**Full-size running humanoid robot: product brief**

**Who and why**
- Robotics teams and universities want a person-sized, two-legged robot that runs road races without a remote pilot.
- They develop the gait and navigation software and need a sound machine to run it on.

**Goals**
- Stands 1.82 m tall, within 2 %.
- Runs at 10 km/h on tarmac, with landings of up to 2.5 times its own weight.
- Runs 0.7 h on a charge at a mean draw of 900 W.
- One person changes the battery at the roadside in under a minute, without tools.
- Carries no payload. The hands are for looks and need not grip.

**Constraints**
- Mass: 55 kg ready to run.
- 48 V class supply, never above 60 V DC.
- Outdoors, with road dust and light spray. It will fall, most often on to its chest.
- A bystander and a remote operator can each cut power to the joints. The computers stay on, and the joints restart only on a deliberate command.

**Must fit**
- The teams' lidar: 103 mm diameter, four M3 screws on a 95 mm circle. It needs a clear view over the front half-circle, from at least 1.5 m above the road while running.
- The teams' gantry, from which the robot hangs whenever it is switched off: two M8 eye bolts (DIN 580), one at each shoulder.

**Service**
- Any joint's drive can be replaced with hand tools in 30 minutes.

**Volume and cost**
- 60 robots a year.
- Build cost aim: US$45,000 in parts and labour. Tooling must pay for itself within the first year.
- Processes and suppliers are open.

---

## What running asks of the joints

A landing at 2.5 times 55 kg is 55 × 9.81 × 2.5 = 1,350 N on one foot. I plan 170 steps a minute, so a full stride lasts 0.71 s. Folding the knee from 45 to 112 degrees in an eighth of that would take 67 / 0.088 = 760 degrees a second on average and, from rest to rest, a peak near 1.5 × 760 = 1,140. The knee's drive gives 840. So the gait folds the knee to 90 degrees in that eighth and to 108 in the next. The ankle's push-off likewise turns 40 degrees in its eighth, since 56 would peak near 1.5 × 56 / 0.088 = 955 where its drives give 735.

With no payload, nothing needs a wrist, a neck or a waist axis. Six axes a leg and four an arm make 20.

## Options weighed

| Choice | Taken | Rejected, and why |
|---|---|---|
| Gearing | Planetary, 25:1 to 30:1 | Strain-wave: dearer, and its thin flexible cup suits landing shocks less |
| Knee drive | 150 mm below the hip, with a rod | On the knee axis: 2.04 kg of motor, gears and bearing would add 2.04 × (0.40² − 0.15²) = 0.28 kg m² to each swinging leg |
| Ankle | Two drives in the shank, working together | One such drive per axis: 93 N m, where push-off needs 146 |
| Battery | 13 cells in series, 4 in parallel | 3 in parallel: 46.8 × 12 = 562 Wh, where 900 W × 0.7 h needs 630 |
| Leg structure | Milled from solid | Die casting: 60 of each hand a year won't repay a die |

## Four drives for twenty axes

Each drive is a complete module with motor, two-stage gears, crossed-roller bearing, two encoders and driver board. Four sizes cover the robot.

| Axis | Drive | Design load, N m | Peak, N m |
|---|---|---|---|
| Hip roll | Large | 1,350 N × 70 mm, foot on the centre line: 95 | 274 |
| Hip pitch | Large | Force passing 150 mm from the hip: 203 | 274 |
| Hip yaw | Yaw | Sole scrubbing, 0.7 × 1,350 N × 75 mm: 71 | 93 |
| Knee | Large | Shank leaning 26 degrees, 1,350 N × 197 mm: 266 | 274 |
| Ankle pitch | Two medium | Force at the ball, 108 mm ahead: 146 | 163 |
| Ankle roll | Same two | Force at the sole's edge, 56 mm out: 76 | 97 |
| Shoulder pitch | Medium | Arm held level, about 2.8 kg at 300 mm: 8 | 40 |
| Shoulder roll, twist, elbow | Small | At most the same 8 | 34 |

Hip roll gets the large drive because the next size stops at 93 N m. The gear sets bear 300, 200, 115 and 38 N m, above each motor's peak. The large drive turns at 840 degrees a second. Shoulder pitch could give 93 N m, but its current is limited to what the roll drive's bearing and holder bear.

## A roll axis held at both ends

The roll drives lie behind the pelvis. Each turns a box that holds the yaw drive upright, so roll and yaw cross. The pitch drive's 274 N m would tilt the roll drive's bearing. A front journal, 158 mm ahead of that bearing, turns the tilt into a pair of forces of 274 / 0.158 = 1.7 kN.

## Knee: crank, rod and a force limit

Crank and lever are both 40 mm, so the knee follows its drive one to one. The controller caps the rod at 10 kN. The rod pulls 36 mm from the middle of the drive's bearing, which sees 10 + 2 × 0.36 / 0.075 = 19.6 kN against a static rating of 24.3 kN: a factor of 1.24, where handbooks ask at least 1.5. It needs a larger bearing. Ten M5 screws and two dowels hold this drive.

The cap has a price. At full stretch the rod acts on 40 × sin 22° = 15 mm, which leaves 150 N m. Full torque is available from 21 to 115 degrees.

## Ankle: two rods to the heel

Cranks of 64 mm work a 56 mm heel lever through rods of 368 and 288 mm between balls. Both rods together pitch the foot; against each other they roll it. At push-off the ankle carries 1,350 + 146 / 0.056 = 3.96 kN. On two 10 × 9 mm roll bushes that is 22 MPa.

## Trunk, battery and view

Bent sheet flanks join a milled floor, shelf and lid. The battery slides in from the front between two guides, meets a blind-mating connector and is held by two draw latches. It stores 46.8 × 16 = 749 Wh and reaches 54.6 V when full. A brake chopper acts at 55.7 V.

The lidar stands on a neck over the chest. The three posts that carry the cap above it all stand behind. An inflatable vest cushions the chest.

## Materials and processes

| Pieces | Material | Process, and what it asks |
|---|---|---|
| Drive housings, hubs, shields, shafts | 7075-T6 | Turned, then drilled: round shapes |
| Pelvis, hip, thigh, shank, ankle | 7075-T6 | Milled: pockets with cutter radii |
| Foot plate | 7075-T6 | Laser cut, one bend at the toe |
| Flanks, back, hatch, rack | 5052-H32 | Laser cut, flanks and rack also bent: one gauge a piece |
| Arm tubes | 6061-T6 | Sawn and drilled |
| Knee axle, ankle pin, crank race | 42CrMo4 | Turned; the race hardened and ground |
| Arm covers, chest front, battery case, hands | PA12 | Powder printed: no moulds |
| Midsole, outsole | Foam, natural rubber | Moulded: flared sides for draft |

Motors, gears, bearings, rod ends, bushes, computers, sensors, connectors, relays and cells are bought. The driver boards and the power board are our own, lacquered against spray all but their contacts.

## Leads

Each drive's lead ends in a keyed plug that passes every hole on its way outside the drives; the 20 mm plug goes through 25 mm holes in the back panel. The leads to the hip pitch, knee and ankle drives are held on both sides of the joints that they cross, with a loop between for the whole range.

## Assembly and service

Drives are built first as modules. Roll drives, yaw carriers and front plate make the pelvis; then come the hip brackets, chest, legs and arms. A hatch in the back opens on the power board's plugs and fuses. The knee drive is slow to change, since the inner thigh shell comes off to reach its crank. The hip's roll and yaw drives are slower still: the yaw drive lifts out upward and hides the roll drive's screws, so chest and deck come off first.

## Check against the brief

| Target | Verdict |
|---|---|
| 1.82 m ± 2 % | Met: 1,828 mm |
| 55 kg | Probably missed: I estimate 63 kg with lidar mast and vest, still to be weighed. The drives and milled pieces must lose 8 kg; where their strength allows it has to be worked out |
| Landing at 2.5 times weight | To be tested at 55 kg: the peak torques suffice while the shank leans no more than 26 degrees and the force passes within 150 mm of the hip. A quarter stride after landing, though, the gait leans the shank 44 degrees: the full force, 103 mm ahead of the ankle, would then ask 1,350 N × (313 − 103) mm = 283 N m. The force there, and the legs' strength and fatigue, have to be worked out. Missed at 63 kg: the knee's 1,350 N is then 2.2 times weight. If more than 55 × 274 / 266 = 56.7 kg remains, the knee needs a stronger drive, and above 55 × 163 / 146 = 61.4 kg so does the ankle |
| 10 km/h | To be tested: the knee's fold peaks near 1.5 × 45 / 0.088 = 767 degrees a second, and its drive turns at 840. The ankle's drives turn it at 643 × 64 / 56 = 735 degrees a second, and its push-off peaks near 1.5 × 40 / 0.088 = 682. Whether this push-off is enough for 10 km/h, peak speed under load and motor heating are open |
| 0.7 h at 900 W | To be tested: 749 Wh against 630 |
| Battery change in a minute | To be tested: two latches, no tools |
| Below 60 V | To be tested under braking: the chopper acts at 55.7 V |
| Lidar view | Height and fit met: window 1,658 mm up when standing, about 1,540 mm at the lowest point of the running stride; four M3 screws on a 95 mm circle. View open: the forward hand rises almost to the window, and must swing lower if it hides beams |
| Gantry | Met: one M8 thread at each shoulder, for 63 / 2 = 32 kg where DIN 580 allows 140 on an upright strap |
| Two stops | To be tested: two switches in series cut the drives only, 3 s after either stop; only the start button turns them on again |
| Dust, spray, falls | To be tested: the vents let spray in, so the driver boards and the power board are lacquered |
| Drive change in 30 minutes | Missed at hip roll and hip yaw, where chest and deck come off first; the others to be tested. Question to the buyer: may these four drives take longer, or is a new hip layout worth its cost? |
| US$45,000 | Not costed. Four drive sizes, planetary gears, and moulds for the soles only serve it. Quotes are needed, also to see if the moulds repay themselves in the first year |

Trade-offs, not all settled:
- There are no brakes, because the robot hangs when off. After a stop the legs fold slowly on to knee buffers. I don't accept that it may topple on to whoever pressed the button: each of the two switches in series has a delay relay of its own on the power board, which signals the controller at once, keeps the drives live for 3 s while it halts and squats the robot, then cuts them even if the controller has failed. I allow 2 s to halt from 2.8 m/s, which takes 2.8 m, and 1 s to squat. A failed controller can still move the joints for those 3 s, which stays open. Question to the buyer: may a stop take so long, or must a watchdog cut sooner? The delay has to be tested, and so does whether the robot tips over from its squat once the power is gone.
- The ankle's pitch and roll peaks can't come together, as they share motors. Push-off's 146 N m leaves 97 × (1 − 146 / 163) = 10 N m for roll, which 1,350 N reaches 7 mm off the middle. Whether the ankle needs stronger drives has to be worked out.
- The controller must lift the toe when the knee folds past 110 degrees (95 with the foot rolled outward), or the upper rod end nears the thigh.

## Too heavy, and its stop is untried

The model that follows still lacks the lighter pieces and the knee drive's larger bearing. They hold up its release, as do the sums still owed above, the buyer's answers on the four hip drives and the stop's delay, and the test of the stop: the robot has to halt and squat within the 3 s, and stay up once the power is gone.

design.py (build123d, millimetres) builds the pieces and their assembly, and ends with product, the parts list, where each made piece names the folder of its shop programs. Its other words: bodies: what moves as one, the first standing still; joins: how the copies of a body hold; joints: a tree, each at 0 in the pose drawn; stops: copies that meet at the end of a range; loops: pins that close a linkage; couples: gears, screws, belts and cables; cables: drawn only; order: each copy with the way it comes from, and how far; show: about six seconds of the product at work; yearly: how many are made in a year; spec: the ratings, loads, sizes and flows of such a product; drives: what moves each axis; tools: tool points with their payload; balances: it walks, flies, swims or balances. Part 1 of 5:

FILE: design.py
"""Tiangong Ultra running humanoid: 20 axes, 1.82 m.

Every link has its own frame on its joint: x to the robot's left, y backward, z up. Handed pieces are drawn for the left side.
"""

import math
from bisect import bisect
from collections import defaultdict
from functools import cache
from itertools import accumulate
from typing import NamedTuple

from build123d import *


# ---------------------------------------------------------------- skeleton
HIP_X = 70  # roll and yaw axes from the centre plane
HIP_DROP = 130  # roll axis down to the pitch axis
LEG_X = 55  # yaw axis out to the plane of the leg
THIGH, SHANK, ANKLE_HEIGHT = 400, 450, 80
SHOULDER_Y, SHOULDER_Z, SHOULDER_TILT = 5, 458, 15  # where the pitch axis leaves the flank, and how it rises
SHOULDER_REACH = 77  # pitch drive's hub to the roll axis
SHOULDER_PEAK = 40  # N m; the pitch driver's current limit, set to what the roll drive's bearing and holder bear
UPPER_ARM, ELBOW_FORWARD, FOREARM = 250, 15, 185
PELVIS_HEIGHT = 950.1
SIDES = {"right": -1, "left": 1}
# Degrees from the upright stance: outward, forward, bent and toe down count positive.
RANGES = {"hip roll": (-25, 25), "hip yaw": (-30, 30), "hip pitch": (-90, 90), "knee": (0, 135), "ankle pitch": (-30, 50), "ankle roll": (-20, 20),
          "shoulder pitch": (-150, 150), "shoulder roll": (-10, 120), "arm twist": (-90, 90), "elbow": (0, 130)}
STRIDE = {"right": dict(zip(RANGES, (-1, 2, 48, 44, -10, 0, -50, 32, -15, 45))),
          "left": dict(zip(RANGES, (4, 6, -21, 35, 39, 0, 32, 11, 11, 118)))}

# ---------------------------------------------------------------- fits and fasteners
PILOT, SPIGOT, TUBE_PLAY = 0.04, 0.15, 0.3  # play of a turned spigot in a turned bore, in a milled one, and in a drawn tube
BOND, PIN_BOND = 0.04, 0.1  # glue line of a bonded round seat, and of pins in a pattern of drilled holes
PRESS = 0.02  # interference of a dowel, a bush, a knurled shank or a ball bearing
TIGHT = 0.04  # interference of the knee's pin and axle
SLIP = 0.03  # play of a dowel in a link, and of a rotor bearing in its seat
ROTOR_FIT = 0.004  # k5, under a thin ball bearing
KNEE_SEAT = 41.97  # 42 N7, for a ball bearing in light metal
LEAD = 0.5  # lead-in chamfer
PILOT_DEPTH = 1.5  # a drive's hub enters its link so far
PITCH = {2: 0.4, 3: 0.5, 4: 0.7, 5: 0.8, 6: 1, 8: 1.25}
CLEARANCE = {2: 2.4, 3: 3.4, 4: 4.5, 5: 5.5, 6: 6.6, 8: 8.8}
COUNTERBORE = {3: 6.5, 4: 7.6, 5: 9.5, 6: 11}
CAP_HEAD = {2: 3.8, 3: 5.5, 4: 7, 5: 8.5, 6: 10, 8: 13}
KEY = {2: 1.5, 3: 2.5, 4: 3, 5: 4, 6: 5, 8: 6}
SUNK_HEAD = 2.24  # of the thread's diameter
TAPPING, TAPPING_PILOT = 2.9, 2.3  # screws into nylon
DOWEL = (4, 12)
BATTERY_LEAD, PACK_LEAD = 9, 7  # 25 mm2; 16 mm2 for the short ones in the pack


# ---------------------------------------------------------------- drive modules
class Driver(NamedTuple):
    """One size of driver board, with its wires and its supply lead: 48 V, ground, and a CAN pair out and back."""

    name: str
    diameter: float
    circle: float  # of its screws
    room: float  # under the cover
    phases: tuple  # the wires' holes: size, pitch and row
    supply: tuple  # where 48 V and ground come in, and go on
    wire: tuple  # mm2 of a phase or supply wire, its diameter in PTFE, and its hole in the end shield
    lead: float  # over the sheath
    plug: tuple  # diameter, length, nose, amperes, the poles' diameter


LARGE_DRIVER = Driver("Large", 112, 104, 8.5, (3.75, 24, -45), ((40, -5), (40, 5)), (4, 3.5, 8.5), 10, (20, 26, 14, 90, 6))
MEDIUM_DRIVER = Driver("Medium", 68, 62, 8.5, (3, 14, -26.5), ((22, -3), (22, 3), (20, 9), (16.5, 15)), (2.5, 2.8, 6.5), 7, (14, 21, 10, 50, 4))
SMALL_DRIVER = Driver("Small", 48, 42, 7, (2.15, 9, -18.75), ((14.5, -2.5), (14.5, 2.5), (13, 7.5), (8, 9)), (1.5, 2, 4.5), 5, (10, 13, 7, 30, 2.5))
DRIVERS = (LARGE_DRIVER, MEDIUM_DRIVER, SMALL_DRIVER)


class Drive(NamedTuple):
    """One size of joint module. Its axis is z, its hub's face lies on z = 0, and all else lies below."""

    name: str
    ratio: int
    motor: tuple  # stator's diameter, stack, length over the windings, stator's bore, rotor's bore, bare rim, slots
    rating: tuple  # rated N m, peak N m, rpm, grams of the stator, grams of the rotor
    bearing: tuple  # crossed rollers: bore, outside, width, static kN, grams of the outer and of the inner ring
    gears: tuple  # length, grams, diameter of the drive pins, centre screw, its length
    teeth: tuple  # width of the output stage and of the fast one; peak N m, at which the flanks see 1500 MPa
    hub: tuple  # flange's diameter and thickness, screw circle, thread, recess, shoulder, seal's outside
    mount: tuple  # screw circle, thread, collar ahead of the bulkhead, the thread's depth
    shell: tuple  # diameters of the collar, the body and the rear rim; thread of the board's screws
    shaft: tuple  # rotor bearings' number, bore and outside; the sun's shank
    board: Driver

    nose = property(lambda d: d.bearing[1] + 6)
    z_nose = property(lambda d: -d.hub[1] - 0.5)
    z_bearing = property(lambda d: d.z_nose - LOCK_RING)
    z_gears = property(lambda d: d.z_bearing - d.bearing[2])
    z_bulkhead = property(lambda d: d.z_gears - d.gears[0])
    z_mount = property(lambda d: d.z_bulkhead + d.mount[2])
    z_motor = property(lambda d: d.z_bulkhead - BULKHEAD)
    z_stack = property(lambda d: d.z_motor - 1 - (d.motor[2] - d.motor[1]) / 2)
    z_shield = property(lambda d: d.z_motor - d.motor[2] - 2)
    z_rim = property(lambda d: d.z_shield - SHIELD / 2)
    z_board = property(lambda d: d.z_shield - SHIELD)
    z_end = property(lambda d: d.z_board - d.board.room - COVER_WALL)
    z_front_bearing = property(lambda d: d.z_bulkhead - 0.8)
    z_rear_bearing = property(lambda d: d.z_shield + SHIELD_DISH + WAVE_SPRING[0])
    z_notch = property(lambda d: d.z_board - d.board.room / 2)
    cover_circle = property(lambda d: (d.motor[0] + d.shell[2]) / 2)
    cover_screw = property(lambda d: 3 if d.shell[2] - d.motor[0] > 12 else 2)
    tail = property(lambda d: d.shaft[1] - 2)
    pin_circle = property(lambda d: d.bearing[0] - d.gears[2] - 4)
    z_joint = property(lambda d: d.z_gears + CARRIER_STUB)
    z_planets = property(lambda d: d.z_gears - CARRIER_PLATES[0])
    rated = property(lambda d: round(d.rating[0] * d.ratio * GEAR_EFFICIENCY))
    peak = property(lambda d: round(d.rating[1] * d.ratio * GEAR_EFFICIENCY))
    speed = property(lambda d: round(d.rating[2] * 6 / d.ratio))


LOCK_RING, BULKHEAD, SHIELD, COVER_WALL, BOARD, BOARD_ROOM = 5.5, 4.5, 4, 2, 1.6, 2.2
ROTOR_BEARING, RACEWAY = 5, (0.35, 1.2)  # its width; depth and width of its groove
SHIELD_DISH, BEARING_FLOAT, WAVE_SPRING = 2, 0.3, (1, 1.5, 0.25, 1.2)  # the spring's fitted and free height, thickness and width
WAVES, WAVE_OVERLAP = {24: 4, 19: 3}, 0.2  # the spring's waves, by the bearing's outside; how far it is drawn into the bearing
CODE_RING, OUTPUT_MAGNET, SENSOR_GAP = (26, 2), (6, 3), 1.8  # diameter and height; the ring's distance from the board
AIR_GAP, STEM, GEAR_EFFICIENCY = 0.6, 2, 0.95
DRIVE_PINS, DRIVE_PIN = 8, 5  # spring pins from the carrier to the hub: their number, and how far they reach into each
CARRIER_STUB, CARRIER_PLATES = 4, (1.5, 3)  # the output carrier's journal in the bearing, its flange, and the fast stage's carrier
HUB_DRAW = 0.5  # gap between hub and carrier, so that the centre screw clamps the bearing's inner ring between them
OUTPUT_STAGE, PLANETS = 4, (5, 3)  # its ratio; planets of the output stage and of the fast one
SEAL_WIDTH, CABLE_NOTCH, CABLE_LANE, CABLE_EYE, GRIP = 4, 17, 3.9, 8.8, 6.5
SECOND_EYE, THERMISTOR_WAY, RIM_VENT = (0, 17), 3.4, (4.5, 15)  # the vents' width, and degrees between them
SOCKET_NUT = (8, 10, 2, 0.75)  # holds a medium socket in its cover: thread, flats, height, pitch
LARGE = Drive("Large", 30, (115, 20, 33, 87, 72, 2.8, 24), (3.4, 9.6, 4200, 760, 300), (60, 90, 13, 24.3, 173, 127), (22, 680, 5, 8, 14), (10, 7, 300),
              (86, 8, 74, 6, 50, 66, 82), (108, 5, 10, 9.5), (120, 120, 128, 3), ("6802", 15, 24, 9), LARGE_DRIVER)
YAW = Drive("Yaw", 25, (85, 13, 24, 63, 51, 2.2, 18), (1.4, 3.9, 3000, 332, 120), (50, 80, 13, 20.9, 157, 113), (18, 425, 5, 8, 14), (8, 5, 200),
            (76, 8, 64, 5, 40, 56, 72), (95, 4, 9, 8.5), (102, 95, 95, 2), ("6802", 15, 24, 9), MEDIUM_DRIVER)
MEDIUM = Drive("Medium", 28, (70, 18, 28, 51, 40, 2, 18), (1.25, 3.5, 3000, 271, 112), (30, 55, 10, 8.36, 71, 49), (22, 230, 4, 5, 12), (10, 7, 115),
               (54, 6, 44, 4, 24, 36, 47), (70, 4, 13, 9.5), (78, 74, 78, 2), ("6800", 10, 19, 6), MEDIUM_DRIVER)
SMALL = Drive("Small", 30, (50, 14, 22, 35, 26, 1.6, 18), (0.42, 1.2, 3800, 112, 49), (25, 41, 8, 3.77, 30, 20), (16, 95, 3, 5, 12), (6.5, 4.5, 38),
              (38, 5, 31, 3, 9.5, 28, 35), (52.5, 3, 10, 7), (58, 58, 58, 2), ("6800", 10, 19, 6), SMALL_DRIVER)
DRIVES = (LARGE, YAW, MEDIUM, SMALL)
HUB_SEAT = 8  # metal under the heads of the screws in a large or a yaw drive
REAR_RIM, COLLAR_POCKETS = 9, {"Large": (9.5, 15), "Medium": (5.8, 10)}  # between the collar's threads: diameter, and degrees to either side
COVER_VENTS = {"Large": (3.6, 24, range(1, 5)), "Medium": (4.5, 17, range(2, 4))}  # diameter, step between their circles, and which circles
SPOOL_HOLES = {"Large": 19, "Yaw": 11, "Medium": 7.5}  # lighten the rotor shafts
# The knee's rod loads its drive off centre, so the large housing and hub have further screws and dowels, at these angles
KNEE_MOUNT_SCREWS, KNEE_MOUNT_DOWELS = (60, 120, 240, 300), (0, 180)
KNEE_HUB_SCREWS, KNEE_HUB_DOWELS = (66, 114, 246, 294), (48, 312)

# ---------------------------------------------------------------- pelvis and hips, from the middle of the roll axes
PELVIS_HALF, DECK = 105, (70, 82)
DECK_FLUTE = 10  # pockets between its screws
FRONT_PLATE = (-80, -67)
LUG = 35
FRONT_HOLES = [(s * x, z) for s in (-1, 1) for x, z in ((92, 46), (60, 58), (24, 40))]
JOURNAL_BEARING = (40, 52, 7)
JOURNAL_Y, JOURNAL_FLANGE, JOURNAL_CIRCLE = -77, (46, 6), 28
JOURNAL_TAB = (38, 8, 2.5)  # the pointer by which the roll axis is zeroed: reach, width, thickness
ROLL_HUB_Y = 64
DRIVE_PLATE = (83, ROLL_HUB_Y - LARGE.z_mount)
DRIVE_PLATE_RING = 66
DRIVE_PLATE_RELIEF = (-20, 20, 20, 30)  # the walls between the window and the pockets end blunt, where the legs' leads pass
DECK_SCREWS = [(s * x, y) for s in (-1, 1) for x, y in ((98, sum(DRIVE_PLATE) / 2), (26, sum(DRIVE_PLATE) / 2), (98, sum(FRONT_PLATE) / 2), (26, sum(FRONT_PLATE) / 2))]
DECK_DOWELS = [(s * 12, sum(plate) / 2) for s in (-1, 1) for plate in (DRIVE_PLATE, FRONT_PLATE)]
FLOOR_SCREWS = [(s * 92, y) for s in (-1, 1) for y in (-52, 68)]
CABLE_WAY = (-71, 64.5, 71, 85.5, 8)  # behind the battery, wide enough for the plugs
IMU, IMU_SCREWS = (24, 40, 11), [(0, -15), (0, 15)]
YAW_HUB_Z = -44
CARRIER = (56, 66, 30)  # half sizes
CARRIER_FLANGE = 45
BRACKET_TOP, BRACKET_UNDER, BRACKET_ROUND, BRACKET_RING = YAW_HUB_Z + PILOT_DEPTH, -57, 42, 67
PITCH_HUB_X, BRACKET_FACE = 84.5, 70  # from the yaw axis
GUIDE_SCREWS, GUIDE_UNDER = [(-33, -6), (-33, 6)], BRACKET_UNDER - 8
CLIP, CLIP_REACH = (9, 1.2), 5.5  # a P-clip's width and wall; from its screw to its loop
GUIDE_CLIP = (-34, 24)
LEG_LEADS = (LARGE_DRIVER.lead, MEDIUM_DRIVER.lead)  # to the knee and to the ankle
SADDLE_Z, SADDLE_BACK = (-32, -22), 66.5  # clamps the legs' leads on the drive plate
SADDLE_LEADS = {"knee": (7.5, 78, LEG_LEADS[0]), "ankle": (13.5, 72, LEG_LEADS[1]), "pitch": (19.5, 78, LEG_LEADS[0])}  # x, y, diameter

# ---------------------------------------------------------------- thigh, from the hip pitch axis in the plane of the leg
KNEE_DRIVE_Z, KNEE_HUB_X, KNEE_DRIVE_TURN = -150, 10.5, 120
FRAME_X, CHEEK_X, SHELL_X = (22, 68), 39, -30
SHELL_WALL, FRAME_SKIN, DRIVE_ROOM, HIP_POCKET = 3, 4, 61, 63
HIP_WHEEL, DRIVE_WHEEL, KNEE_WHEEL = (0, 0, 68), (0, KNEE_DRIVE_Z, 70), (0, -THIGH, 31)
LOWER_THIGH = [DRIVE_WHEEL, (230, -250, 300), KNEE_WHEEL, (110, -318, -103), DRIVE_WHEEL]
THIGH_TAPER = (-222, -305)
SHELL_SCREWS = [(-8, -85), (46, -104), (45, -202), (-64, -222), (-61, -300)]
STOP_SCREW = (1.5, -337)  # through the post of the knee's buffer
SHELL_SEAT, SHELL_DOWELS, DOWEL_SLEEVE = -15, [*SHELL_SCREWS[3:], STOP_SCREW], (4.2, 6.2, 6)  # sleeves round three screws, bonded in with the knee shut, carry the inner cheek's load
TRUSS_X, TRUSS_RIB = (27, 62), 5
TRUSS_BAYS = [(-44, -96, 54), (-102, -155, 58), (-161, -214, 58)]  # top, bottom, floor
TAPER_POCKETS = [[(-59, -200), (-59, -263), (-1, -224)], [(7, -224), (-58, -268), (13, -268), (46, -210)], [(-55, -273), (2, -319), (9, -273)], [(-58, -277), (-43, -366), (0, -324)]]
THIGH_WAIST = [(57, -100, 6), (57, -48, 6), (0, 0, -66.5), (-57, -48, 6), (-57, -100, 6), (0, KNEE_DRIVE_Z, -69.5)]
SHELL_WINDOWS = [[(-52, -204), (-54, -243), (-14, -257), (0, -222)], [(-50, -262), (-50, -304), (-19, -302), (-14, -274)]]
KNEE_ARCH = -338
COVER_POSTS, HIP_COVER = 108, 1.52
VENT_RINGS, VENT_SLOT = (14, 22, 30, 38), 2.6
LEVER, LEVER_ANGLE = 40, 22  # crank and lever are equal
ROD_X, ROD_SLOT, KNEE_PIN = (-10.5, 0.5), (-11, 2), (16, 35)
KNEE_BUSH, CRANK_BUSH = (16, 18, 12, 24), (25, 28, 11.5, 35)  # ISO 3547: bore, outside, length, flange
CRANK_RACE, CRANK_ROOT, CRANK_CAP = (20, 25, 13.5), 1.5, 4.5
KNEE_BEARING, KNEE_BOSS, KNEE_COLLAR = (20, 42, 16), 23, 26
KNEE_CAP = 47
# The folding shank lands on a buffer, on a post between the thigh's cheeks; a pad on the frame turns the upper ankle crank aside
STOP_FACE, STOP_TILT, STOP_POST = (10.9, -332.5), 30.6, (-4.5, -348)  # y and z of the post's face, its lean, and its lower front corner
KNEE_BUFFER = (30, 20, 10)  # width, height, thickness
STOP_NUB = [(36, -350, -25), (4, -323, 13), (41.5, -292, -30)]  # the shell's rear edge swells under the post
CRANK_PAD = (-360, -306, 1.5)  # z of its ends, thickness
SHANK_SLOT_Z = -26
THIGH_GROMMET, THIGH_GROMMET_AT, THIGH_GROMMET_LEADS = 24, (42, -73), (4.5, -6)
# The ankle lead's clips: y and z of the screw, and the way from it to the lead
THIGH_CLIPS, SHANK_CLIP = [(3, -217, (0, 0, -1)), (-52, -271, (0, 1, 0))], (-27, -33, (0, -1, 0))

# ---------------------------------------------------------------- shank and foot, from the knee and from the ankle
SHANK_HALF, SHANK_EDGE, ANKLE_BOSS = 19, 4, (-11.5, 45.5)  # the bosses round both drives: y and radius
SHANK_BAYS = [(-208, -266, -33), (-269, -324, -30), (-327, -384, -22)]  # top, bottom and floor; hollow from behind
SHANK_CABLE, SHANK_EYE = (-42, -119), ((17, -120), 18)  # between the drives: the lead's hole, and one that lightens
SHANK_DRAINS = [(-6, -258), (-4, -316)]
ANKLE_DRIVES = {"upper": (-10, -78, 1), "lower": (-13, -160, -1)}  # y, z, and the side of the crank: 1 is outside
ANKLE_MOUNT_X = 12
FORK_IN, FORK_SEAT, FORK_OUT, FORK_END, FORK_ARCH = 18.5, 30, 32, 17, 28
ANKLE_CRANK, CRANK_PLATE, CRANK_BOSS = 64, 7, 13.5
HEEL_PIN = (56, -6)
ANKLE_RODS = {"upper": 368, "lower": 288}  # between the balls
ROD_BALL, BALL_WIDTH, BALL_NECK, ROD_EYE, ROD_STUD, ROD_NECK, ROD_D = 17, 16, 11, (24, 7), 36, 24, 12
ROD_PLANE = ANKLE_MOUNT_X - MEDIUM.z_mount - PILOT_DEPTH - BALL_WIDTH / 2
SHOULDER_SCREWS = {8: (6, 11, 13, 5.5), 10: (8, 13, 16, 7)}  # ISO 7379, by the shoulder's diameter: thread, its length, the head's diameter and height
BALL_BOLT, CRANK_BOLT, HEEL_BOLT = 8, 30, 80  # diameter and lengths of the ground shoulders on which the rods' balls sit
BALL_BOLT_SEAT = BALL_BOLT + 0.02
# A pin-and-block joint: the pitch pin goes through the cross, and the roll bolt through both; the bushes' flanges face the cross
ANKLE_BUSH, ANKLE_BOLT, ANKLE_PIN = (10, 12, 9, 18), 70, (16, 61, 8)  # the bolt's shoulder; the pin's diameter, length and bore
ANKLE_SEAT, FORK_BORE = ANKLE_BUSH[1] - PRESS, KNEE_BUSH[1] - PRESS
CROSS, CROSS_ARM, CROSS_FIT = (17.4, 23.4, 12), 9, 0.02  # half sizes, 0.1 off the flanges; play of pin and bolt, which are bonded in
FOOT_LUG, FOOT_BASE = (24.5, 34.5), (-36, -29)
LUG_FOOT = 20  # half width of a lug at its foot; the shank's fork passes its flanks with the toe down and the foot rolled
FOOT_RIB = (12, -11, -150)  # width, z of its top, y of its tip
FOOT_KEEL, FOOT_HEEL = (19, -17.5), -22  # width and top of the rib between the lugs; top of the bridge to the posts
FOOT_SCREWS = [(s * x, y) for s in (-1, 1) for x, y in ((14, -58), (17, HEEL_PIN[0]))]  # outside the span that is bent most
FOOT_WINDOW = (-15, -46, 15, 44, 8)  # in the plate, under the bracket
FOOT_PLATE, TOE_BEND_Y, TOE_BEND, TOE_SPRING = 3.42, -105, 17, 10
SOLE_WHEELS = {"heel": (56, 46), "ball": (-108, 56), "toe": (-168, 32), "waist": (-10, 42, 260)}
OUTSOLE, ROCKER_Y, ROCKER = 3, -55, 245

# ---------------------------------------------------------------- chest, battery and mast
CHEST_TOP, CHEST_BACK = 522, 95
FLANK, FLANK_BEND = 2.28, 3  # bent sheet of a stock gauge, with flat facets
WAIST_X, WAIST_Y, WAIST_TOP = 110, -80, 225
ARMPIT_X, ARMPIT_Y, ARMPIT_Z = 123, -62, 405
FLANGE_X = 68
INSIDE_X = WAIST_X - FLANK
FLOOR, SHELF, LID = (DECK[1], 90), (203, 211), (CHEST_TOP - 10, CHEST_TOP)
FLANK_SCREWS = [(y, sum(plate) / 2) for plate in (FLOOR, SHELF) for y in (-66, 8, 82)]
FLANGE_SCREWS = [(76, y) for y in (-48, 16, 80)]
HOIST = (76, -16)  # an M8 thread on each shoulder takes a gantry's DIN 580 eye bolt
FLOOR_GAP = 65  # half width of the opening under the battery
BACK_PANEL, BACK_CABLES, LID_SKIN = 1.52, [(-30, 105), (30, 105)], 3.5
BACK_SCREWS = [(s * x, sum(plate) / 2) for s in (-1, 1) for x, plate in ((85, FLOOR), (85, SHELF), (50, LID))]
HATCH, HATCH_LAP, HATCH_SHEET = (-96, 282, 96, 432), 14, 0.91  # the opening behind the power board
HATCH_SCREWS = [(s * (HATCH[2] + HATCH_LAP / 2), z) for s in (-1, 1) for z in (300, 362, 424)]
FRONT_SCREWS = [(s * 40, sum(plate) / 2) for s in (-1, 1) for plate in (SHELF, LID)]
FRONT_WALL, BREAST_Y, COLLAR_Y = 3, -116, -100
FRONT_ROWS = [(SHELF[0], 64, -88), (WAIST_TOP, 64, -96), (250, 62, BREAST_Y), (ARMPIT_Z, 62, BREAST_Y), (484, 58, BREAST_Y), (506, 52, COLLAR_Y), (CHEST_TOP, 50, COLLAR_Y)]  # z, half width and y of the middle face
ROUND_VENT, ROUND_VENTS_Z, AIR_SLOT = 25, (446, 414), (-58, 213, 58, 217, 1.5)
FLANK_VENTS, FLANK_VENTS_AT = (4, 9, 6, 4), (-20, 310)  # diameter, pitch, columns, rows
GRILLE, GRILLE_Z, GRILLE_PITCH = (108, 222, 0.91), 367, 11
SHOULDER_RING, RING_EARS = (98, 12, 6), 110  # diameter, thickness, metal under the screws
FAN, FAN_HOLES, FAN_SPOTS = (60, 15), 50, [(-45, 360), (45, 360)]
STOP_SPOT, START_SPOT = (22, 478), (62, 478)
PUSH_BUTTON, PANEL_PLAY = 12, 0.2  # its thread
RESISTOR, RESISTOR_FOOT, RESISTOR_HOLES, RESISTOR_AT = (65, 47.5, 24), 3.7, (35, 37), (-52, 478)
THERMAL_SWITCH = (20, 8, 4)  # on the resistor's back
RACK_Y, RACK_HALF, RACK_TOP, RACK_FOOT, RACK_WINGS = 22, 80, 404, 24, (96, 278)  # for the electronics
RACK_SCREWS = [(x, RACK_Y + 16) for x in (-60, 0, 60)]
GAIT_COMPUTER, GAIT_AT = (116, 86, 40), (0, -28)
NAVIGATION_COMPUTER, NAVIGATION_Z = (110, 110, 56), 330
POWER_BOARD, POWER_Z, STANDOFF = (190, (-80, 70), 1.6), 360, 20
POWER_HOLES = [(s * 91, y) for s in (-1, 1) for y in (-74, -38, 38)]
POWER_POSTS, CLINCH_POST = [(0, -51.5), (-26.25, 36.5), (26.25, 36.5)], 5.4  # behind the battery's terminals and the upper plugs
DELAY_RELAY, DELAY_RELAYS = (15, 29, 16), [(s * 9, -10) for s in (-1, 1)]  # one for each switch of the drive rail; soldered, and bonded against the landing shocks
# Holes in the power board: places to both sides, pitch and size
BATTERY_POSTS = ([(9.5, -68)], 4.435, 1.85)  # M5
LARGE_OUTLETS = ([(71, -39), (71, -55), (71, -71)], 5.7, 1.8)  # Mega-Fit, four contacts of 23 A a pole: knee, hip pitch, hip roll
OUTLET_PEGS, LARGE_FUSES = (13.72, -3.175, 3), ([(39, y) for _, y in LARGE_OUTLETS[0]], (16.5, 4.5), 1.9)  # MAXI holders: pitch of their two clips, and of each clip's four pins
SMALL_OUTLETS = ([(88, -20), (88, 0), (88, 20)], 7.2, 4.5)  # XT60: ankle, hip yaw, arm
FUSE_REACH, FUSE_PEG, BRAKE_OUTLET, BRAKE_FUSE = 18, 2.4, ([(-3, 64)], *SMALL_OUTLETS[1:]), (17, 64)  # from a small outlet to its ATO fuse
LUG_ROOM, SHROUD_WALL, SHROUD_Y, SHROUD_TAB = (15, 14), 2, (-92, -58), 4  # width and height of each battery lug's channel
HEADERS = {"right fan": (33, 63), "left fan": (-33, 63), "stop button": (-19, 63), "start button": (-47, 63), "thermal switch": (86, 63), "navigation": (50, 63), "gait": (72, 63), "gateway": (28, 10), "radio stop": (-28, 10)}
CAN_HEADERS, CAN_TAIL = {"roll": (53, -9), "yaw": (53, 1), "pitch": (42, -9), "knee": (31, -9), "ankle": (72, -9), "arm": (72, 11)}, 2  # JST GH, to both sides; diameter of a lead's CAN pairs
GATEWAY, GATEWAY_AT = (70, 44, 18), (-38, 252)
RADIO, RADIO_AT = (50, 44, 18), (42, 252)
BATTERY_HALF, BATTERY_Y, BATTERY_Z, BATTERY_WALL, BATTERY_FACE = 103, (WAIST_Y, 62), (FLOOR[1], 200), 2.5, 6
BATTERY_SCREWS = [(s * 97, z) for s in (-1, 1) for z in (BATTERY_Z[0] + 6, BATTERY_Z[1] - 6)]
CELL, CELL_PITCH, CELL_ROWS, CELLS_Z = (21, 70), 21.6, (9, 8, 9, 9, 8, 9), 100  # 13 in series, 4 in parallel
GUIDE_PLAY, FUSE, FUSE_X = 0.5, (16, 60, 14), 74
CELLS_Y, GUARD = -10, (120, 70, 12)  # the protection board
HANDLE, HANDLE_WAIST, HANDLE_Z = (176, 24, 23), 2.5, 145
INSERT = (5, 6, 9)  # the inserts' thread, outside and length
DISPLAY, DISPLAY_AT, DISPLAY_SCREWS = (62, 20, 7), (-35, 183), [(-40, 0), (40, 0)]
FACE_SKIN, POWER_SPOT, CHARGE_SPOT, CHARGE_SOCKET = 2, (70, 181), (36, 181), 16
RUNNER, RUNNER_SCREWS = (-76, 104.5, -56, 183.5, 4), [(-66, 118), (-66, 168)]  # a guide inside each flank, between the case's ribs
LATCH_Z, LATCH_Y, LATCH_SCREWS, LATCH_EAR = 146, -20, 26, 13
CLINCH = (4.2, 0.9, 6.3, 1.5)  # M3 self-clinching nut: diameter and length of its shank and its body
PLUG, PLUG_Z, PLUG_NOSE = (40, 18), 150, (32, 12, 13)
PLUG_PINS = [(6, 11, [(-8, 0), (8, 0)]), (1.5, 6, [(0, -3), (0, 3)])]  # diameter, length and places: the poles, and the pilots that mate last
MAST_BASE = (110, 96, 12)
NECK_D, NECK_TOP, NECK_FLANGE, NECK_CIRCLE = (72, 86), 589, (128, 6), 50
NECK_WINDOWS = (6, 18, 22)  # number, diameter, and height over the base
LIDAR, LIDAR_CIRCLE = (103, 9, 96, 35, 100, 27), 95  # diameter and height of base, window and head
POST, POST_CIRCLE, POST_ANGLES = 8, 117, (24, 90, 156)
CAP_D, CAP_Z, CAP_CIRCLE = 131, (712, 721, 729, 760), 104  # plate, light ring, cap, antenna
MAST_CABLE, LID_CABLE = (-21, 44), 62
DOME_LIDAR = (65, 34, 46, 48)  # square body, its height, dome, screw square
VEST_TUBE, VEST_LEG, VEST_ARCH_Z = 41, 64, 452
VEST_PATH = [(VEST_LEG, BREAST_Y - VEST_TUBE, VEST_ARCH_Z), (VEST_LEG, BREAST_Y - VEST_TUBE, 246), (139, -128, 250), (160, -50, 258), (160, CHEST_BACK + BACK_PANEL + VEST_TUBE, 268), (0, CHEST_BACK + BACK_PANEL + VEST_TUBE, 268)]
GROMMETS = {"Arm drive": (SMALL_DRIVER.lead, CABLE_EYE, COVER_WALL), "Back": (LARGE_DRIVER.plug[0] + 1, 25, BACK_PANEL), "Flank": (SMALL_DRIVER.plug[0] + 1, 15, FLANK),
            "Neck": (20, 24, LID_SKIN), "Lid": (11, 16, LID_SKIN), "Cap": (11, 16, 3), "Shank": (MEDIUM_DRIVER.lead, MEDIUM_DRIVER.plug[0] + 2, 2 * SHANK_HALF)}  # bore, hole, wall
STRAP, STRAPS_Z, STRAP_TAIL = (22, 1.5), (300, 254), (28, 30)


# ---------------------------------------------------------------- arms
class ArmJoint(NamedTuple):
    """Shoulder roll or elbow. The axis is y; the yoke comes from -x, and the tube leaves along -z."""

    name: str
    reach: float  # from the hub that carries the yoke
    offset: float  # of that hub along z
    root: Drive
    tube: float
    swing: tuple  # of the tube, from -z toward +x
    barrel: float
    rows: list  # the cover: x, half width, z0, z1, fullness
    posts: list  # screws between the cover's halves
    knee: float  # x at which the yoke's arm reaches its full width
    holder: tuple  # thickness of its ring, and half the width of its stem's foot


EAR_Y, EAR = (-46, -40), 21
DRIVE_RING_Y = EAR_Y[1] - SMALL.z_mount
ARM_COVER, ARM_TUBE_WALL, ARM_FOOT = 2, 1.5, (-38, -41, -54)
HOLDER_FLOOR, CRADLE, SLEEVE_SCREW = 6, (-3, -19), 4  # y of the cradle's end and z of its horns; y of the screw behind it
# The stay is the shoulder yoke's second ear; it runs on the back of the roll drive's housing
STAY_Y, STAY_HALF, STAY_BUSH = (15, 23), 20, 61
STAY_LUG, STAY_FOOT = (-54, 25.5, 31), 4.5  # the yoke's lug: x of its end, y of its faces
STAY_SCREWS, STAY_DOWELS = [(-61, s * 6) for s in (-1, 1)], [(-61, s * 15) for s in (-1, 1)]
COVER_SLOT = (-20, 10, 3, 0.7)  # in a yoke cover's front: x of its ends, width, share of the cover's height
TWIST_HUB_Z, TWIST_FLANGE = -190, 3
TWIST_COIL = (21, -62, 1.5)  # a turn of spare lead, which lets the twist drive be plugged outside the tube: radius, z, fall each 45 degrees
ARM_WAY, ARM_INLET = SMALL_DRIVER.plug[0] + 1, 20  # what a lead's plug passes through; y at which a lead enters the upper arm
SHOULDER = ArmJoint("Shoulder", SHOULDER_REACH, 0, MEDIUM, 62, tuple(a - SHOULDER_TILT for a in RANGES["shoulder roll"]), 34,
                    [(-92, 37, -37, 37, 2), (-74, 42, -40, 40, 2.4), (-46, 51, -42, 42, 3.3), (0, 52, -43, 43, 3.4)], [(-54, 31), (-60, -30)], -44, (8, 20))
ELBOW = ArmJoint("Elbow", UPPER_ARM + TWIST_HUB_Z, ELBOW_FORWARD, SMALL, 52, tuple(90 - a for a in RANGES["elbow"][::-1]), 32,
                 [(-63, 32, -17, 47, 2), (-49, 42, -25, 47, 2.7), (-29, 51, -34, 43, 3.5), (0, 52, -38, 38, 3.6)], [(-30, 35)], -28, (6, 14.5))
FINGERS = [(-29, 0.96), (-10, 1.04), (10, 1), (28, 0.82)]  # y of each knuckle and the finger's share of the usual length; the hand is one rigid piece
FINGER_BONES = [(36, 12), (25, 42), (20, 72)]  # length and curl
PALM_ROWS = [(0, 25.5, 26), (-8, 24, 25), (-22, 21, 28), (-48, 21, 38), (-74, 17, 41), (-88, 12, 38)]
PALM_HOLLOW = [(16, 17, 17.5), (-4, 19.5, 21), (-24, 18, 25), (-48, 18, 34.5), (-76, 13, 36.5)]
CUFF = (28, -3, -9)  # the glove's hem: radius, and z of its edges
THUMB = [(-5, -18, -30), (-26, -32, -56), (-38, -33, -84), (-42, -29, -106)]


# ================================================================ sketches and features
X, Y, Z = Vector(1, 0, 0), Vector(0, 1, 0), Vector(0, 0, 1)
UP, DOWN = (Align.CENTER, Align.CENTER, Align.MIN), (Align.CENTER, Align.CENTER, Align.MAX)
CUT, TRIM = Mode.SUBTRACT, Mode.INTERSECT
ACROSS = {"x": (Plane.YZ, X), "y": (Plane.XZ, Y), "z": (Plane.XY, Z)}


def polar(radius, degrees):
    return radius * math.cos(math.radians(degrees)), radius * math.sin(math.radians(degrees))


def circle_of(diameter, count, start=0):
    return [polar(diameter / 2, start + 360 * k / count) for k in range(count)]


def corners_of(width, height):
    return [(a * width / 2, b * height / 2) for a in (-1, 1) for b in (-1, 1)]


def belt(*wheels):
    """The face inside a belt that runs anticlockwise round wheels (u, v, radius); a negative radius bends it inward."""
    runs, edges = [], []
    for (u, v, r), (p, q, s) in zip(wheels, wheels[1:] + wheels[:1]):
        heading = math.atan2(q - v, p - u) + math.asin((r - s) / math.hypot(p - u, q - v))
        out = Vector(math.sin(heading), -math.cos(heading))
        runs.append((Vector(u, v) + out * r, Vector(p, q) + out * s, Vector(-out.Y, out.X)))
    for (start, end, heading), (following, _, _) in zip(runs, runs[1:] + runs[:1]):
        if (end - start).length > 1e-6:
            edges.append(Edge.make_line(start, end))
        if (following - end).length > 1e-6:
            edges.append(Edge.make_tangent_arc(end, heading, following))
    return Face(Wire(edges))


def outline(corners, radius=0):
    """A polygon with rounded corners; a corner (u, v, r) has a radius of its own."""
    points, wheels = [Vector(c[0], c[1]) for c in corners], []
    if sum(a.cross(b).Z for a, b in zip(points, points[1:] + points[:1])) < 0:
        return outline(corners[::-1], radius)
    for k, corner in enumerate(corners):
        a, b = (points[k - 1] - points[k]).normalized(), (points[(k + 1) % len(points)] - points[k]).normalized()
        r = corner[2] if len(corner) > 2 else radius
        centre = points[k] + (a + b) * (r / a.cross(b).length) if r else points[k]
        wheels.append((centre.X, centre.Y, math.copysign(r, b.cross(a).Z)))
    return belt(*wheels)


def rect(u0, v0, u1, v1, radius=0):
    return outline([(u0, v0), (u1, v0), (u1, v1), (u0, v1)], radius)


def disc(radius, u=0, v=0):
    return Face(Wire.make_circle(radius, Plane((u, v, 0))))


def both_sides(half):
    """The corners of an outline that is symmetric about u = 0, from those of its right half."""
    return half + [(-c[0], *c[1:]) for c in half[::-1]]


def eased(sketch, radius):
    """The sketch's faces with a radius in each sharp corner, as a cutter leaves them."""
    faces = []
    for face in sketch.faces():
        edges, sharp = face.edges(), []
        for vertex in face.vertices():
            ways = [e.tangent_at(t) for e in edges for t in (0, 1) if (e.position_at(t) - Vector(vertex)).length < 1e-4]
            if len(ways) == 2 and abs(ways[0].dot(ways[1])) < 0.9999:
                sharp.append(vertex)
        faces.append(face.fillet_2d(radius, sharp))
    return faces


def rib(a, b, width):
    return belt((*a, width / 2), (*b, width / 2))


def vent_slots(u=0, v=0):
    """Rings of four arc slots each."""
    slots = []
    for ring in VENT_RINGS:
        gap, half = math.degrees(3.2 / ring), VENT_SLOT / 2
        for start in range(45, 405, 90):
            ends = (start + gap, start + 90 - gap)
            a, b, c, d = (Vector(u, v) + Vector(*polar(r, angle)) for r, angle in ((ring + half, ends[0]), (ring + half, ends[1]), (ring - half, ends[1]), (ring - half, ends[0])))
            on, back = Vector(*polar(1, ends[0] + 90)), Vector(*polar(1, ends[1] + 90))
            slots.append(Face(Wire([Edge.make_tangent_arc(a, on, b), Edge.make_tangent_arc(b, back, c), Edge.make_tangent_arc(c, -back, d), Edge.make_tangent_arc(d, -on, a)])))
    return slots


def half_section(corners):
    """The half section (r, z) of a turned piece; a corner (r, z, c) is chamfered."""
    points = []
    for k, corner in enumerate(corners):
        here = Vector(corner[0], 0, corner[1])
        near = [Vector(c[0], 0, c[1]) for c in (corners[k - 1], corners[(k + 1) % len(corners)])]
        points += [here + (p - here).normalized() * corner[2] for p in near] if len(corner) > 2 else [here]
    return Face(Wire.make_polygon(points))


def slab(sketches, axis, start, end, mode=Mode.ADD):
    """Extrudes sketches along an axis: (y, z) along x, (x, z) along y, (x, y) along z."""
    plane, way = ACROSS[axis]
    faces = [f for s in (sketches if isinstance(sketches, list) else [sketches]) for f in s.faces()]
    extrude([Pos(way * min(start, end)) * (plane * f) for f in faces], abs(end - start), dir=way, mode=mode)


def spots(axis, level, points, centre=(0, 0)):
    """The points of a sketch, on the plane at that level of the axis."""
    plane, way = ACROSS[axis]
    return [plane.from_local_coords((u + centre[0], v + centre[1])) + way * level for u, v in points]


def aimed(points, way):
    """A place at each point whose -z runs along the way."""
    return [Plane(p, z_dir=-Vector(way)).location for p in points]


def drill(points, way, diameter, depth):
    with Locations(*aimed(points, way)):
        Cylinder(diameter / 2, depth, align=DOWN, mode=CUT)


def tap(points, way, size, depth):
    """Blind threads, with the core hole drilled on past them."""
    drill(points, way, size, depth)
    drill(points, way, round(size - PITCH[size], 1), depth + 2.5 * PITCH[size])


def countersink(points, way, size, depth):
    drill(points, way, CLEARANCE[size], depth)
    with Locations(*aimed(points, way)):
        Cone(size / 2, SUNK_HEAD * size / 2, (SUNK_HEAD - 1) * size / 2, align=DOWN, mode=CUT)


def seat(points, way, diameter, depth):
    """Bores with a lead-in."""
    drill(points, way, diameter, depth)
    with Locations(*aimed(points, way)):
        Cone(diameter / 2, diameter / 2 + LEAD, LEAD, align=DOWN, mode=CUT)


def ring(bore, outside, height, edge=0.2):
    with BuildPart() as piece:
        revolve(half_section([(bore / 2, 0, edge), (outside / 2, 0, edge), (outside / 2, height, edge), (bore / 2, height, edge)]), Axis.Z)
    return piece.part


def make_grommet(bore, hole, wall):
    """The wall lies on z = 0, between its lips."""
    lip, rim = 1.5, hole / 2 + min(bore / 6, 1)
    with BuildPart() as grommet:
        revolve(half_section([(bore / 2, -lip), (rim, -lip, 0.5), (rim, 0), (hole / 2, 0), (hole / 2, wall), (rim, wall), (rim, wall + lip, 0.5), (bore / 2, wall + lip)]), Axis.Z)
    return grommet.part


def mirrored(piece):
    with BuildPart() as other:
        add(piece)
        mirror(about=Plane.YZ, mode=Mode.REPLACE)
    return other.part


def smooth_section(x, half, z0, z1, n):
    """A superellipse across x: n = 2 is an ellipse, 4 is nearly square."""
    edges, mid = [], (z0 + z1) / 2
    for high in (z1 - mid, z0 - mid):
        turns = [k * math.pi / 200 for k in range(201)]
        fine = [Vector(x, half * math.copysign(abs(math.cos(t)) ** (2 / n), math.cos(t)), mid + high * (math.sin(t) ** (2 / n) if 0 < k < 200 else 0)) for k, t in enumerate(turns)]
        run = [0, *accumulate((b - a).length for a, b in zip(fine, fine[1:]))]
        marks = [(bisect(run, s := run[-1] * k / 12) - 1, s) for k in range(1, 12)]
        points = [fine[0], *(fine[i] + (fine[i + 1] - fine[i]) * ((s - run[i]) / (run[i + 1] - run[i])) for i, s in marks), fine[-1]]
        ways = [Vector(0, 0, way * high).normalized() * (run[-1] / 12) for way in (1, -1)]
        edges.append(Edge.make_spline(points, ways, parameters=list(range(13)), scale=False))
    return Wire(edges)


def even(rows, count=22):
    """Rows at even steps, on curves that pass through the given ones and never overshoot them."""
    steps = [math.hypot(b[0] - a[0], max(abs(v - u) for u, v in zip(a[1:4], b[1:4]))) for a, b in zip(rows, rows[1:])]
    rates = [[(v - u) / h for u, v in zip(a, b)] for a, b, h in zip(rows, rows[1:], steps)]
    slopes = [rates[0], *([2 * p * q / (p + q) if p * q > 0 else 0 for p, q in zip(a, b)] for a, b in zip(rates, rates[1:])), rates[-1]]
    out = []
    for i in range(count):
        s, k = i * sum(steps) / (count - 1), 0
        while k < len(steps) - 1 and s > steps[k]:
            s, k = s - steps[k], k + 1
        t, h = s / steps[k], steps[k]
        out.append([(1 + 2 * t) * (1 - t) ** 2 * a + t * (1 - t) ** 2 * h * p + t * t * (3 - 2 * t) * b + t * t * (t - 1) * h * q for a, b, p, q in zip(rows[k], rows[k + 1], slopes[k], slopes[k + 1])])
    return out


# ================================================================ standard parts
def make_screw(kind, size, length):
    """ISO 4762 cap, ISO 7380 button, ISO 10642 countersunk or pan-head tapping screw."""
    r = size / 2
    if kind == "Screw":
        head, top = [(CAP_HEAD[size] / 2, 0), (CAP_HEAD[size] / 2, size, 0.1 * size), (0, size)], size
    elif kind == "Sunk screw":
        head, top = [(SUNK_HEAD * r, 0), (0, 0)], 0
    elif kind == "Tapping screw":
        head, top = [(1.9 * r, 0), (1.9 * r, 0.48 * size), (1.25 * r, 0.83 * size), (0, 0.83 * size)], 0.83 * size
    else:
        head, top = [(1.9 * r, 0), (1.9 * r, 0.1 * size), (1.45 * r, 0.38 * size), (0.8 * r, 0.55 * size), (0, 0.55 * size)], 0.55 * size
    tip = [(0.2 * r, -length), (r, 0.8 * size - length)] if kind == "Tapping screw" else [(r, -length, 0.1 * size)]
    with BuildPart() as screw:
        revolve(half_section([(0, -length), *tip, (r, -(SUNK_HEAD - 1) * r if kind == "Sunk screw" else 0), *head]), Axis.Z)
        with BuildSketch(Plane.XY.offset(top)):
            RegularPolygon(KEY[size] / 2 if kind == "Screw" else 0.31 * size, 6, major_radius=False)
        extrude(amount=-0.42 * size, mode=CUT)
    return screw.part


def make_nut(size, flats, height):
    with BuildPart() as nut:
        with BuildSketch():
            RegularPolygon(flats / 2, 6, major_radius=False)
            Circle(size / 2, mode=CUT)
        extrude(amount=height)
    return nut.part


def make_pin(diameter, length):
    with BuildPart() as pin:
        revolve(half_section([(0, 0), (diameter / 2, 0, 0.08 * diameter), (diameter / 2, length, 0.08 * diameter), (0, length)]), Axis.Z)
    return pin.part


def make_spring_pin(diameter):
    """ISO 8752, as it sits in its hole; its middle lies on z = 0, and its slot faces y."""
    wall = diameter / 5
    with BuildPart() as pin:
        Cylinder(diameter / 2, 2 * DRIVE_PIN)
        chamfer(pin.edges().filter_by(GeomType.CIRCLE), wall / 2)
        Hole(diameter / 2 - wall)
        with Locations((0, diameter / 2)):
            Box(0.6 * wall, diameter, 2 * DRIVE_PIN, mode=CUT)
    return pin.part


def make_outer_ring(bore, outside, width, split=0.32):
    return ring(bore + split * (outside - bore) + 0.4, outside, width)


def make_inner_ring(bore, outside, width, split=0.32):
    return ring(bore, bore + split * (outside - bore), width)


def make_rotor_bearing(d, outer):
    _, bore, outside, _ = d.shaft
    inner, (deep, wide), play = make_inner_ring(bore, outside, ROTOR_BEARING), RACEWAY, SLIP * outer
    land, middle = inner.bounding_box().max.X, ROTOR_BEARING / 2
    with BuildPart() as race:
        add(make_outer_ring(bore, outside, ROTOR_BEARING) if outer else inner)
        revolve(Plane.XZ * rect(land - deep + play, middle - wide / 2 + play, land + deep, middle + wide / 2 - play), Axis.Z, mode=Mode.ADD if outer else CUT)
    return race.part


def make_bush(bore, outside, length, flange):
    """Steel-backed and lined with PTFE; its flange stands on z = 0."""
    wall, r = (outside - bore) / 2, (bore + SLIP) / 2
    with BuildPart() as bush:
        revolve(half_section([(r, wall, 0.3), (flange / 2, wall), (flange / 2, 0), (outside / 2, 0), (outside / 2, wall - length, LEAD), (r, wall - length)]), Axis.Z)
    return bush.part


def make_wave_spring(seat):
    (fitted, free, thick, wide), r = WAVE_SPRING, seat / 2 - 0.8
    with BuildPart() as spring:
        slab(disc(r) - disc(r - wide), "z", -1, free + 1)
        slab(bent_strip(both_sides([(-seat, 0), (-0.7 * r, 0), (-0.4 * r, fitted + WAVE_OVERLAP - thick)]), thick, 3), "y", -seat, seat, TRIM)
    return spring.part


def make_shoulder_screw(shoulder, length):
    """ISO 7379; its head stands on z = 0."""
    size, threaded, head, high = SHOULDER_SCREWS[shoulder]
    with BuildPart() as screw:
        revolve(half_section([(0, high), (head / 2, high, 0.6), (head / 2, 0), (shoulder / 2, 0), (shoulder / 2, -length), (size / 2, -length), (size / 2, -length - threaded, 0.1 * size), (0, -length - threaded)]), Axis.Z)
        with BuildSketch(Plane.XY.offset(high)):
            RegularPolygon(shoulder / 4, 6, major_radius=False)
        extrude(amount=-0.4 * shoulder, mode=CUT)
    return screw.part


def make_flange_nut():
    """DIN 6923, M6."""
    with BuildPart() as nut:
        add(make_nut(6, 10, 6))
        revolve(half_section([(3, 0), (7.1, 0), (7.1, 1.1), (4.9, 2), (3, 2)]), Axis.Z)
    return nut.part


def make_rod_end():
    """High-misalignment rod end: the ball's bore is x, the M8 stud points down."""
    with BuildPart() as eye:
        slab(disc(ROD_EYE[0] / 2), "x", -ROD_EYE[1] / 2, ROD_EYE[1] / 2)
        with Locations((0, 0, -10.5)):
            Cylinder(3.95, 8, align=DOWN)
        with Locations((0, 0, -14)):
            Cylinder(4, ROD_STUD - 14, align=DOWN)
        Sphere(ROD_BALL / 2 + 0.03, mode=CUT)
    return eye.part


def make_rod_ball():
    """Its axis is z; the necks let the eye tilt 25 degrees."""
    with BuildPart() as ball:
        Sphere(ROD_BALL / 2)
        Cylinder(BALL_NECK / 2, BALL_WIDTH)
        Cylinder(BALL_BOLT_SEAT / 2, ROD_BALL, mode=CUT)
    return ball.part


def make_unit(size, holes, thread, fins=0):
    """A boxed electronic unit that stands on z = 0, with tapped holes in its underside."""
    with BuildPart() as unit:
        slab(rect(-size[0] / 2, -size[1] / 2, size[0] / 2, size[1] / 2, 4), "z", 0, size[2])
        drill(spots("z", 0, holes), Z, thread, 8)
        if fins:
            with Locations((0, 0, size[2])), GridLocations(size[0] / (fins + 1), 1, fins, 1):
                Box(size[0] / fins / 2, size[1], size[2] / 3, align=DOWN, mode=CUT)
    return unit.part


def unit_holes(size):
    return corners_of(size[0] - 16, size[1] - 16) if size[1] > 60 else [(s * (size[0] / 2 - 8), 0) for s in (-1, 1)]


# ================================================================ drive modules
def mount_holes(d):
    return circle_of(d.mount[0], 6, 30)


def hub_holes(d):
    return circle_of(d.hub[2], 6, 30)


def round_circle(diameter, angles):
    return [polar(diameter / 2, a) for a in angles]


def cover_holes(d):
    return circle_of(d.cover_circle, 4, 45)


def board_holes(d):
    return circle_of(d.board.circle, 3, 30)


def phase_holes(d):
    _, pitch, row = d.board.phases
    return [(k * pitch, -row) for k in (-1, 0, 1)]


def thermistor_hole(d):
    return 1 - d.board.circle / 2, 0


def drive_pins(d):
    """Holes H12 for ISO 8752 pins, which have no play, and give enough to share the torque."""
    return circle_of(d.pin_circle, DRIVE_PINS)


def hub_dowel(d, angle=180):
    """A dowel as thick as the screws keys each link to its hub; it is sunk one diameter into either"""
    return [polar(d.hub[2] / 2, angle)]


def turned(points, angle):
    """The points of a sketch, turned about its origin."""
    return [polar(math.hypot(u, v), math.degrees(math.atan2(v, u)) + angle) for u, v in points]

def make_housing(d):
    """Nose with the output bearing and the gears, bulkhead, and the stator's bore."""
    (collar, body, rim, _), bearing, nose = d.shell, d.bearing[1] / 2, (d.nose - SPIGOT) / 2
    stator, rotor_seat, lip = (d.motor[0] + BOND) / 2, (d.shaft[2] + SLIP) / 2, d.shaft[2] / 2 - 1.5
    outside = [(nose, d.z_nose, LEAD), (nose, d.z_mount), (collar / 2, d.z_mount, LEAD)]
    if collar > body:
        outside += [(collar / 2, d.z_motor), (body / 2, d.z_motor)]
    if rim > body:
        outside += [(body / 2, d.z_rim + REAR_RIM), (rim / 2, d.z_rim + REAR_RIM, *([1] if collar == body else []))]
    inside = [(stator, d.z_rim, LEAD), (stator, d.z_stack), (stator - d.motor[5] + 1, d.z_stack), (stator - d.motor[5] + 1, d.z_motor),
              (rotor_seat, d.z_motor, 0.3), (rotor_seat, d.z_front_bearing), (lip, d.z_front_bearing), (lip, d.z_bulkhead),
              (bearing - 2, d.z_bulkhead), (bearing - 2, d.z_gears, 0.3), (bearing, d.z_gears), (bearing, d.z_bearing, 0.45),
              (bearing + 1.2, d.z_bearing), (bearing + 1.2, d.z_bearing + 1.5), (bearing + 1, d.z_bearing + 1.5), (bearing + 1, d.z_nose)]
    with BuildPart() as housing:
        revolve(half_section([*outside, (rim / 2, d.z_rim), *inside]), Axis.Z)
        tap(spots("z", d.z_mount, mount_holes(d)), -Z, d.mount[1], d.mount[3])
        if d is LARGE:
            tap(spots("z", d.z_mount, round_circle(d.mount[0], KNEE_MOUNT_SCREWS)), -Z, d.mount[1], d.mount[3])
            drill(spots("z", d.z_mount, round_circle(d.mount[0], KNEE_MOUNT_DOWELS)), -Z, d.mount[1] - PRESS, d.mount[1])
        if d.name in COLLAR_POCKETS:
            size, aside = COLLAR_POCKETS[d.name]
            drill(spots("z", d.z_mount, [p for s in (-1, 1) for p in circle_of(d.mount[0], 6, s * aside)]), -Z, size, d.mount[2])
        tap(spots("z", d.z_rim, cover_holes(d)), Z, d.cover_screw, 5.5)
    return housing.part


def make_lock_ring(d):
    """Screws into the nose, clamps the bearing's outer ring and carries the seal"""
    thread, bore = d.bearing[1] / 2 + 1, d.hub[6] / 2
    with BuildPart() as lock:
        revolve(half_section([(bore, d.z_nose, 0.3), (thread, d.z_nose, 0.6), (thread, d.z_bearing, 1.1), (bore, d.z_bearing)]), Axis.Z)
        drill(spots("z", d.z_nose, circle_of(thread + bore - 0.6, 2)), -Z, 1.5 if d is SMALL else 2.2, 3)  # for a pin spanner
    return lock.part


def make_hub(d):
    flange, thick, _, thread, recess, shoulder, _ = d.hub
    end, journal, hole = d.z_joint + HUB_DRAW, d.bearing[0] / 2, CLEARANCE[d.gears[3]] / 2
    floor, boss, roof = d.z_gears + d.gears[4], carrier_boss(d) + 0.25, d.z_gears + d.gears[3] + 0.3
    with BuildPart() as hub:
        revolve(half_section([(recess / 2, 0, LEAD), ((flange - SPIGOT) / 2, 0, LEAD), ((flange - SPIGOT) / 2, -thick), (shoulder / 2, -thick), (shoulder / 2, d.z_bearing, 0.4),
                              (journal, d.z_bearing), (journal, end, LEAD), (boss, end), (boss, roof), (hole, roof), (hole, floor), (recess / 2, floor)]), Axis.Z)
        drill(spots("z", 0, hub_holes(d)), -Z, thread, thick)
        drill(spots("z", 0, hub_dowel(d)), -Z, thread - PRESS, thread)
        if d is LARGE:
            drill(spots("z", 0, round_circle(d.hub[2], KNEE_HUB_SCREWS)), -Z, thread, thick)
            drill(spots("z", 0, round_circle(d.hub[2], KNEE_HUB_DOWELS)), -Z, thread - PRESS, thread)
        drill(spots("z", end, drive_pins(d)), Z, d.gears[2], DRIVE_PIN)  # the centre screw draws the pins home: M8 to 30 N m, M5 to 7
    return hub.part


def make_hub_dowel(d):
    return make_pin(d.hub[3], 2 * d.hub[3])


def make_rotor_shaft(d):
    """Its tail stands out through the end shield: it rests on the anvil while the sun is pressed in, and then takes the code ring."""
    journal, bore, spool = (d.shaft[1] + ROTOR_FIT) / 2, d.shaft[3] / 2, (d.motor[4] - BOND) / 2
    front, rotor, rear = d.z_front_bearing - ROTOR_BEARING, d.z_stack + 2, d.z_rear_bearing + ROTOR_BEARING
    end, tail, room = d.z_board + SENSOR_GAP, (d.tail - BOND) / 2, OUTPUT_MAGNET[0] / 2 + 0.25
    mouth = [(room, end), (room, end + OUTPUT_MAGNET[1] + 1), (bore, end + OUTPUT_MAGNET[1] + 1)] if room > bore else [(bore, end)]
    with BuildPart() as shaft:
        revolve(half_section([(bore, d.z_front_bearing, 0.3), (journal, d.z_front_bearing, 0.3), (journal, front), (journal + 1.2, front), (journal + 1.2, rotor + 1),
                              (spool + 1.5, rotor + 1), (spool + 1.5, rotor), (spool, rotor), (spool, rotor - 10, LEAD), (journal + 1.2, rotor - 10),
                              (journal + 1.2, rear), (journal, rear), (journal, end + CODE_RING[1] + 0.6), (journal - 0.1, end + CODE_RING[1]), (tail, end + CODE_RING[1]), (tail, end), *mouth]), Axis.Z)
        if d is not SMALL:
            drill(spots("z", rotor + 1, circle_of(spool + journal + 1, 6)), -Z, SPOOL_HOLES[d.name], 11)
    return shaft.part


def make_end_shield(d):
    """Carries the driver board, and the rear bearing, which floats on a wave spring"""
    rim, spigot, bearing = d.shell[2] / 2, (d.motor[0] + BOND - PILOT) / 2, (d.shaft[2] + SLIP) / 2
    boss, recess, lip = d.z_rear_bearing + ROTOR_BEARING, d.board.circle / 2 - 3.5, d.shaft[2] / 2 - 2
    dish, stop, pocket, roof = d.z_shield + SHIELD_DISH, d.z_rear_bearing - BEARING_FLOAT, CODE_RING[0] / 2 + 1, d.z_board + SENSOR_GAP + CODE_RING[1] + 0.6
    with BuildPart() as shield:
        revolve(half_section([(bearing, boss, 0.3), (lip + 4, boss), (lip + 4, dish), (pocket + 2, dish), (pocket + 2, d.z_shield), (spigot, d.z_shield, LEAD), (spigot, d.z_rim), (rim, d.z_rim),
                              (rim, d.z_board), (recess, d.z_board), (recess, d.z_board + BOARD_ROOM), (pocket, d.z_board + BOARD_ROOM), (pocket, roof), (lip, roof), (lip, dish),
                              (lip + 1.3, dish), (lip + 1.3, stop), (bearing, stop)]), Axis.Z)
        for holes, diameter in ((cover_holes(d), CLEARANCE[d.cover_screw]), (board_holes(d), d.shell[3]), (phase_holes(d), d.board.wire[2]), ([thermistor_hole(d)], THERMISTOR_WAY)):
            drill(spots("z", d.z_board, holes), Z, diameter, SHIELD)
    return shield.part


def make_drive_cover(d):
    rim, room = d.shell[2] / 2, d.motor[0] / 2
    with BuildPart() as cover:
        revolve(half_section([(room, d.z_board), (rim, d.z_board), (rim, d.z_end, 0.8), (CABLE_EYE / 2, d.z_end), (CABLE_EYE / 2, d.z_end + COVER_WALL), (room, d.z_end + COVER_WALL)]), Axis.Z)
        drill(spots("z", d.z_end, cover_holes(d)), Z, CLEARANCE[d.cover_screw], d.z_board - d.z_end)
        if d is not YAW:
            slab(rect(room - 5, -CABLE_NOTCH / 2, rim + 1, CABLE_NOTCH / 2), "z", d.z_board, d.z_end + COVER_WALL, CUT)
        if d.name in COVER_VENTS:
            size, step, circles = COVER_VENTS[d.name]
            drill(spots("z", d.z_end, [p for k in circles for p in circle_of(step * k, 6 * k)]), Z, size, COVER_WALL)
        if d is LARGE:
            wide, step = RIM_VENT
            slab([rib(polar(room - 3, a), polar(rim + 3, a), wide) for a in range(2 * step, 360 - step, step) if a % 90 != 45], "z", d.z_board, d.z_end + COVER_WALL, CUT)
        if d is SMALL:
            drill(spots("z", d.z_end, [SECOND_EYE]), Z, CABLE_EYE, COVER_WALL)
    return cover.part


def make_cable_grip(d):
    """Fills a cover's notch and takes the pull off the lead to the next drive; a hole without a lead stays shut by a skin"""
    with BuildPart() as grip:
        slab(rect(-CABLE_NOTCH / 2, -d.board.room, CABLE_NOTCH / 2, 0) - [disc(b.lead / 2, s * CABLE_LANE, -d.board.room / 2) for s, b in ((-1, SMALL_DRIVER), (1, MEDIUM_DRIVER))], "x", 0, GRIP)
    return grip.part


def socket_sizes(b):
    """Half the width of a drive's socket, its length, and how far its foot lies behind its mouth."""
    return b.plug[0] / 2 + 0.5, b.plug[2] + 7, 9 if b is LARGE_DRIVER else 5


def plug_nose(b, grip=0):
    """The flat keys it."""
    r = (b.plug[0] + grip) / 2 - 1
    return disc(r) & rect(-r - 1, -r - 1, r - 1, r + 1)


def make_drive_socket(b, straight=False):
    """Its mouth lies on z = 0. Its foot, with the wires' tails, sits in a large cover's notch or in the others' eye."""
    half, length, foot = socket_sizes(b)
    with BuildPart() as socket:
        slab(rect(-half, -half, half, half, 0.5), "z", 0, -length)
        slab(plug_nose(b), "z", 0, -b.plug[2] - 0.5, CUT)
        if b is LARGE_DRIVER:
            slab(rect(-b.room / 2, -foot - CABLE_NOTCH / 2 + 0.1, b.room / 2, -foot + CABLE_NOTCH / 2 - 0.1), "x", -half, -half - GRIP)
        elif b is MEDIUM_DRIVER:
            slab(disc(SOCKET_NUT[0] / 2, 0, -foot), "x", -half, -half - COVER_WALL - SOCKET_NUT[2])
        elif straight:
            slab(disc((CABLE_EYE - PIN_BOND) / 2), "z", -length, -length - COVER_WALL)
        else:
            slab(disc((CABLE_EYE - PIN_BOND) / 2, 0, -foot), "x", -half, -half - COVER_WALL)
    return socket.part
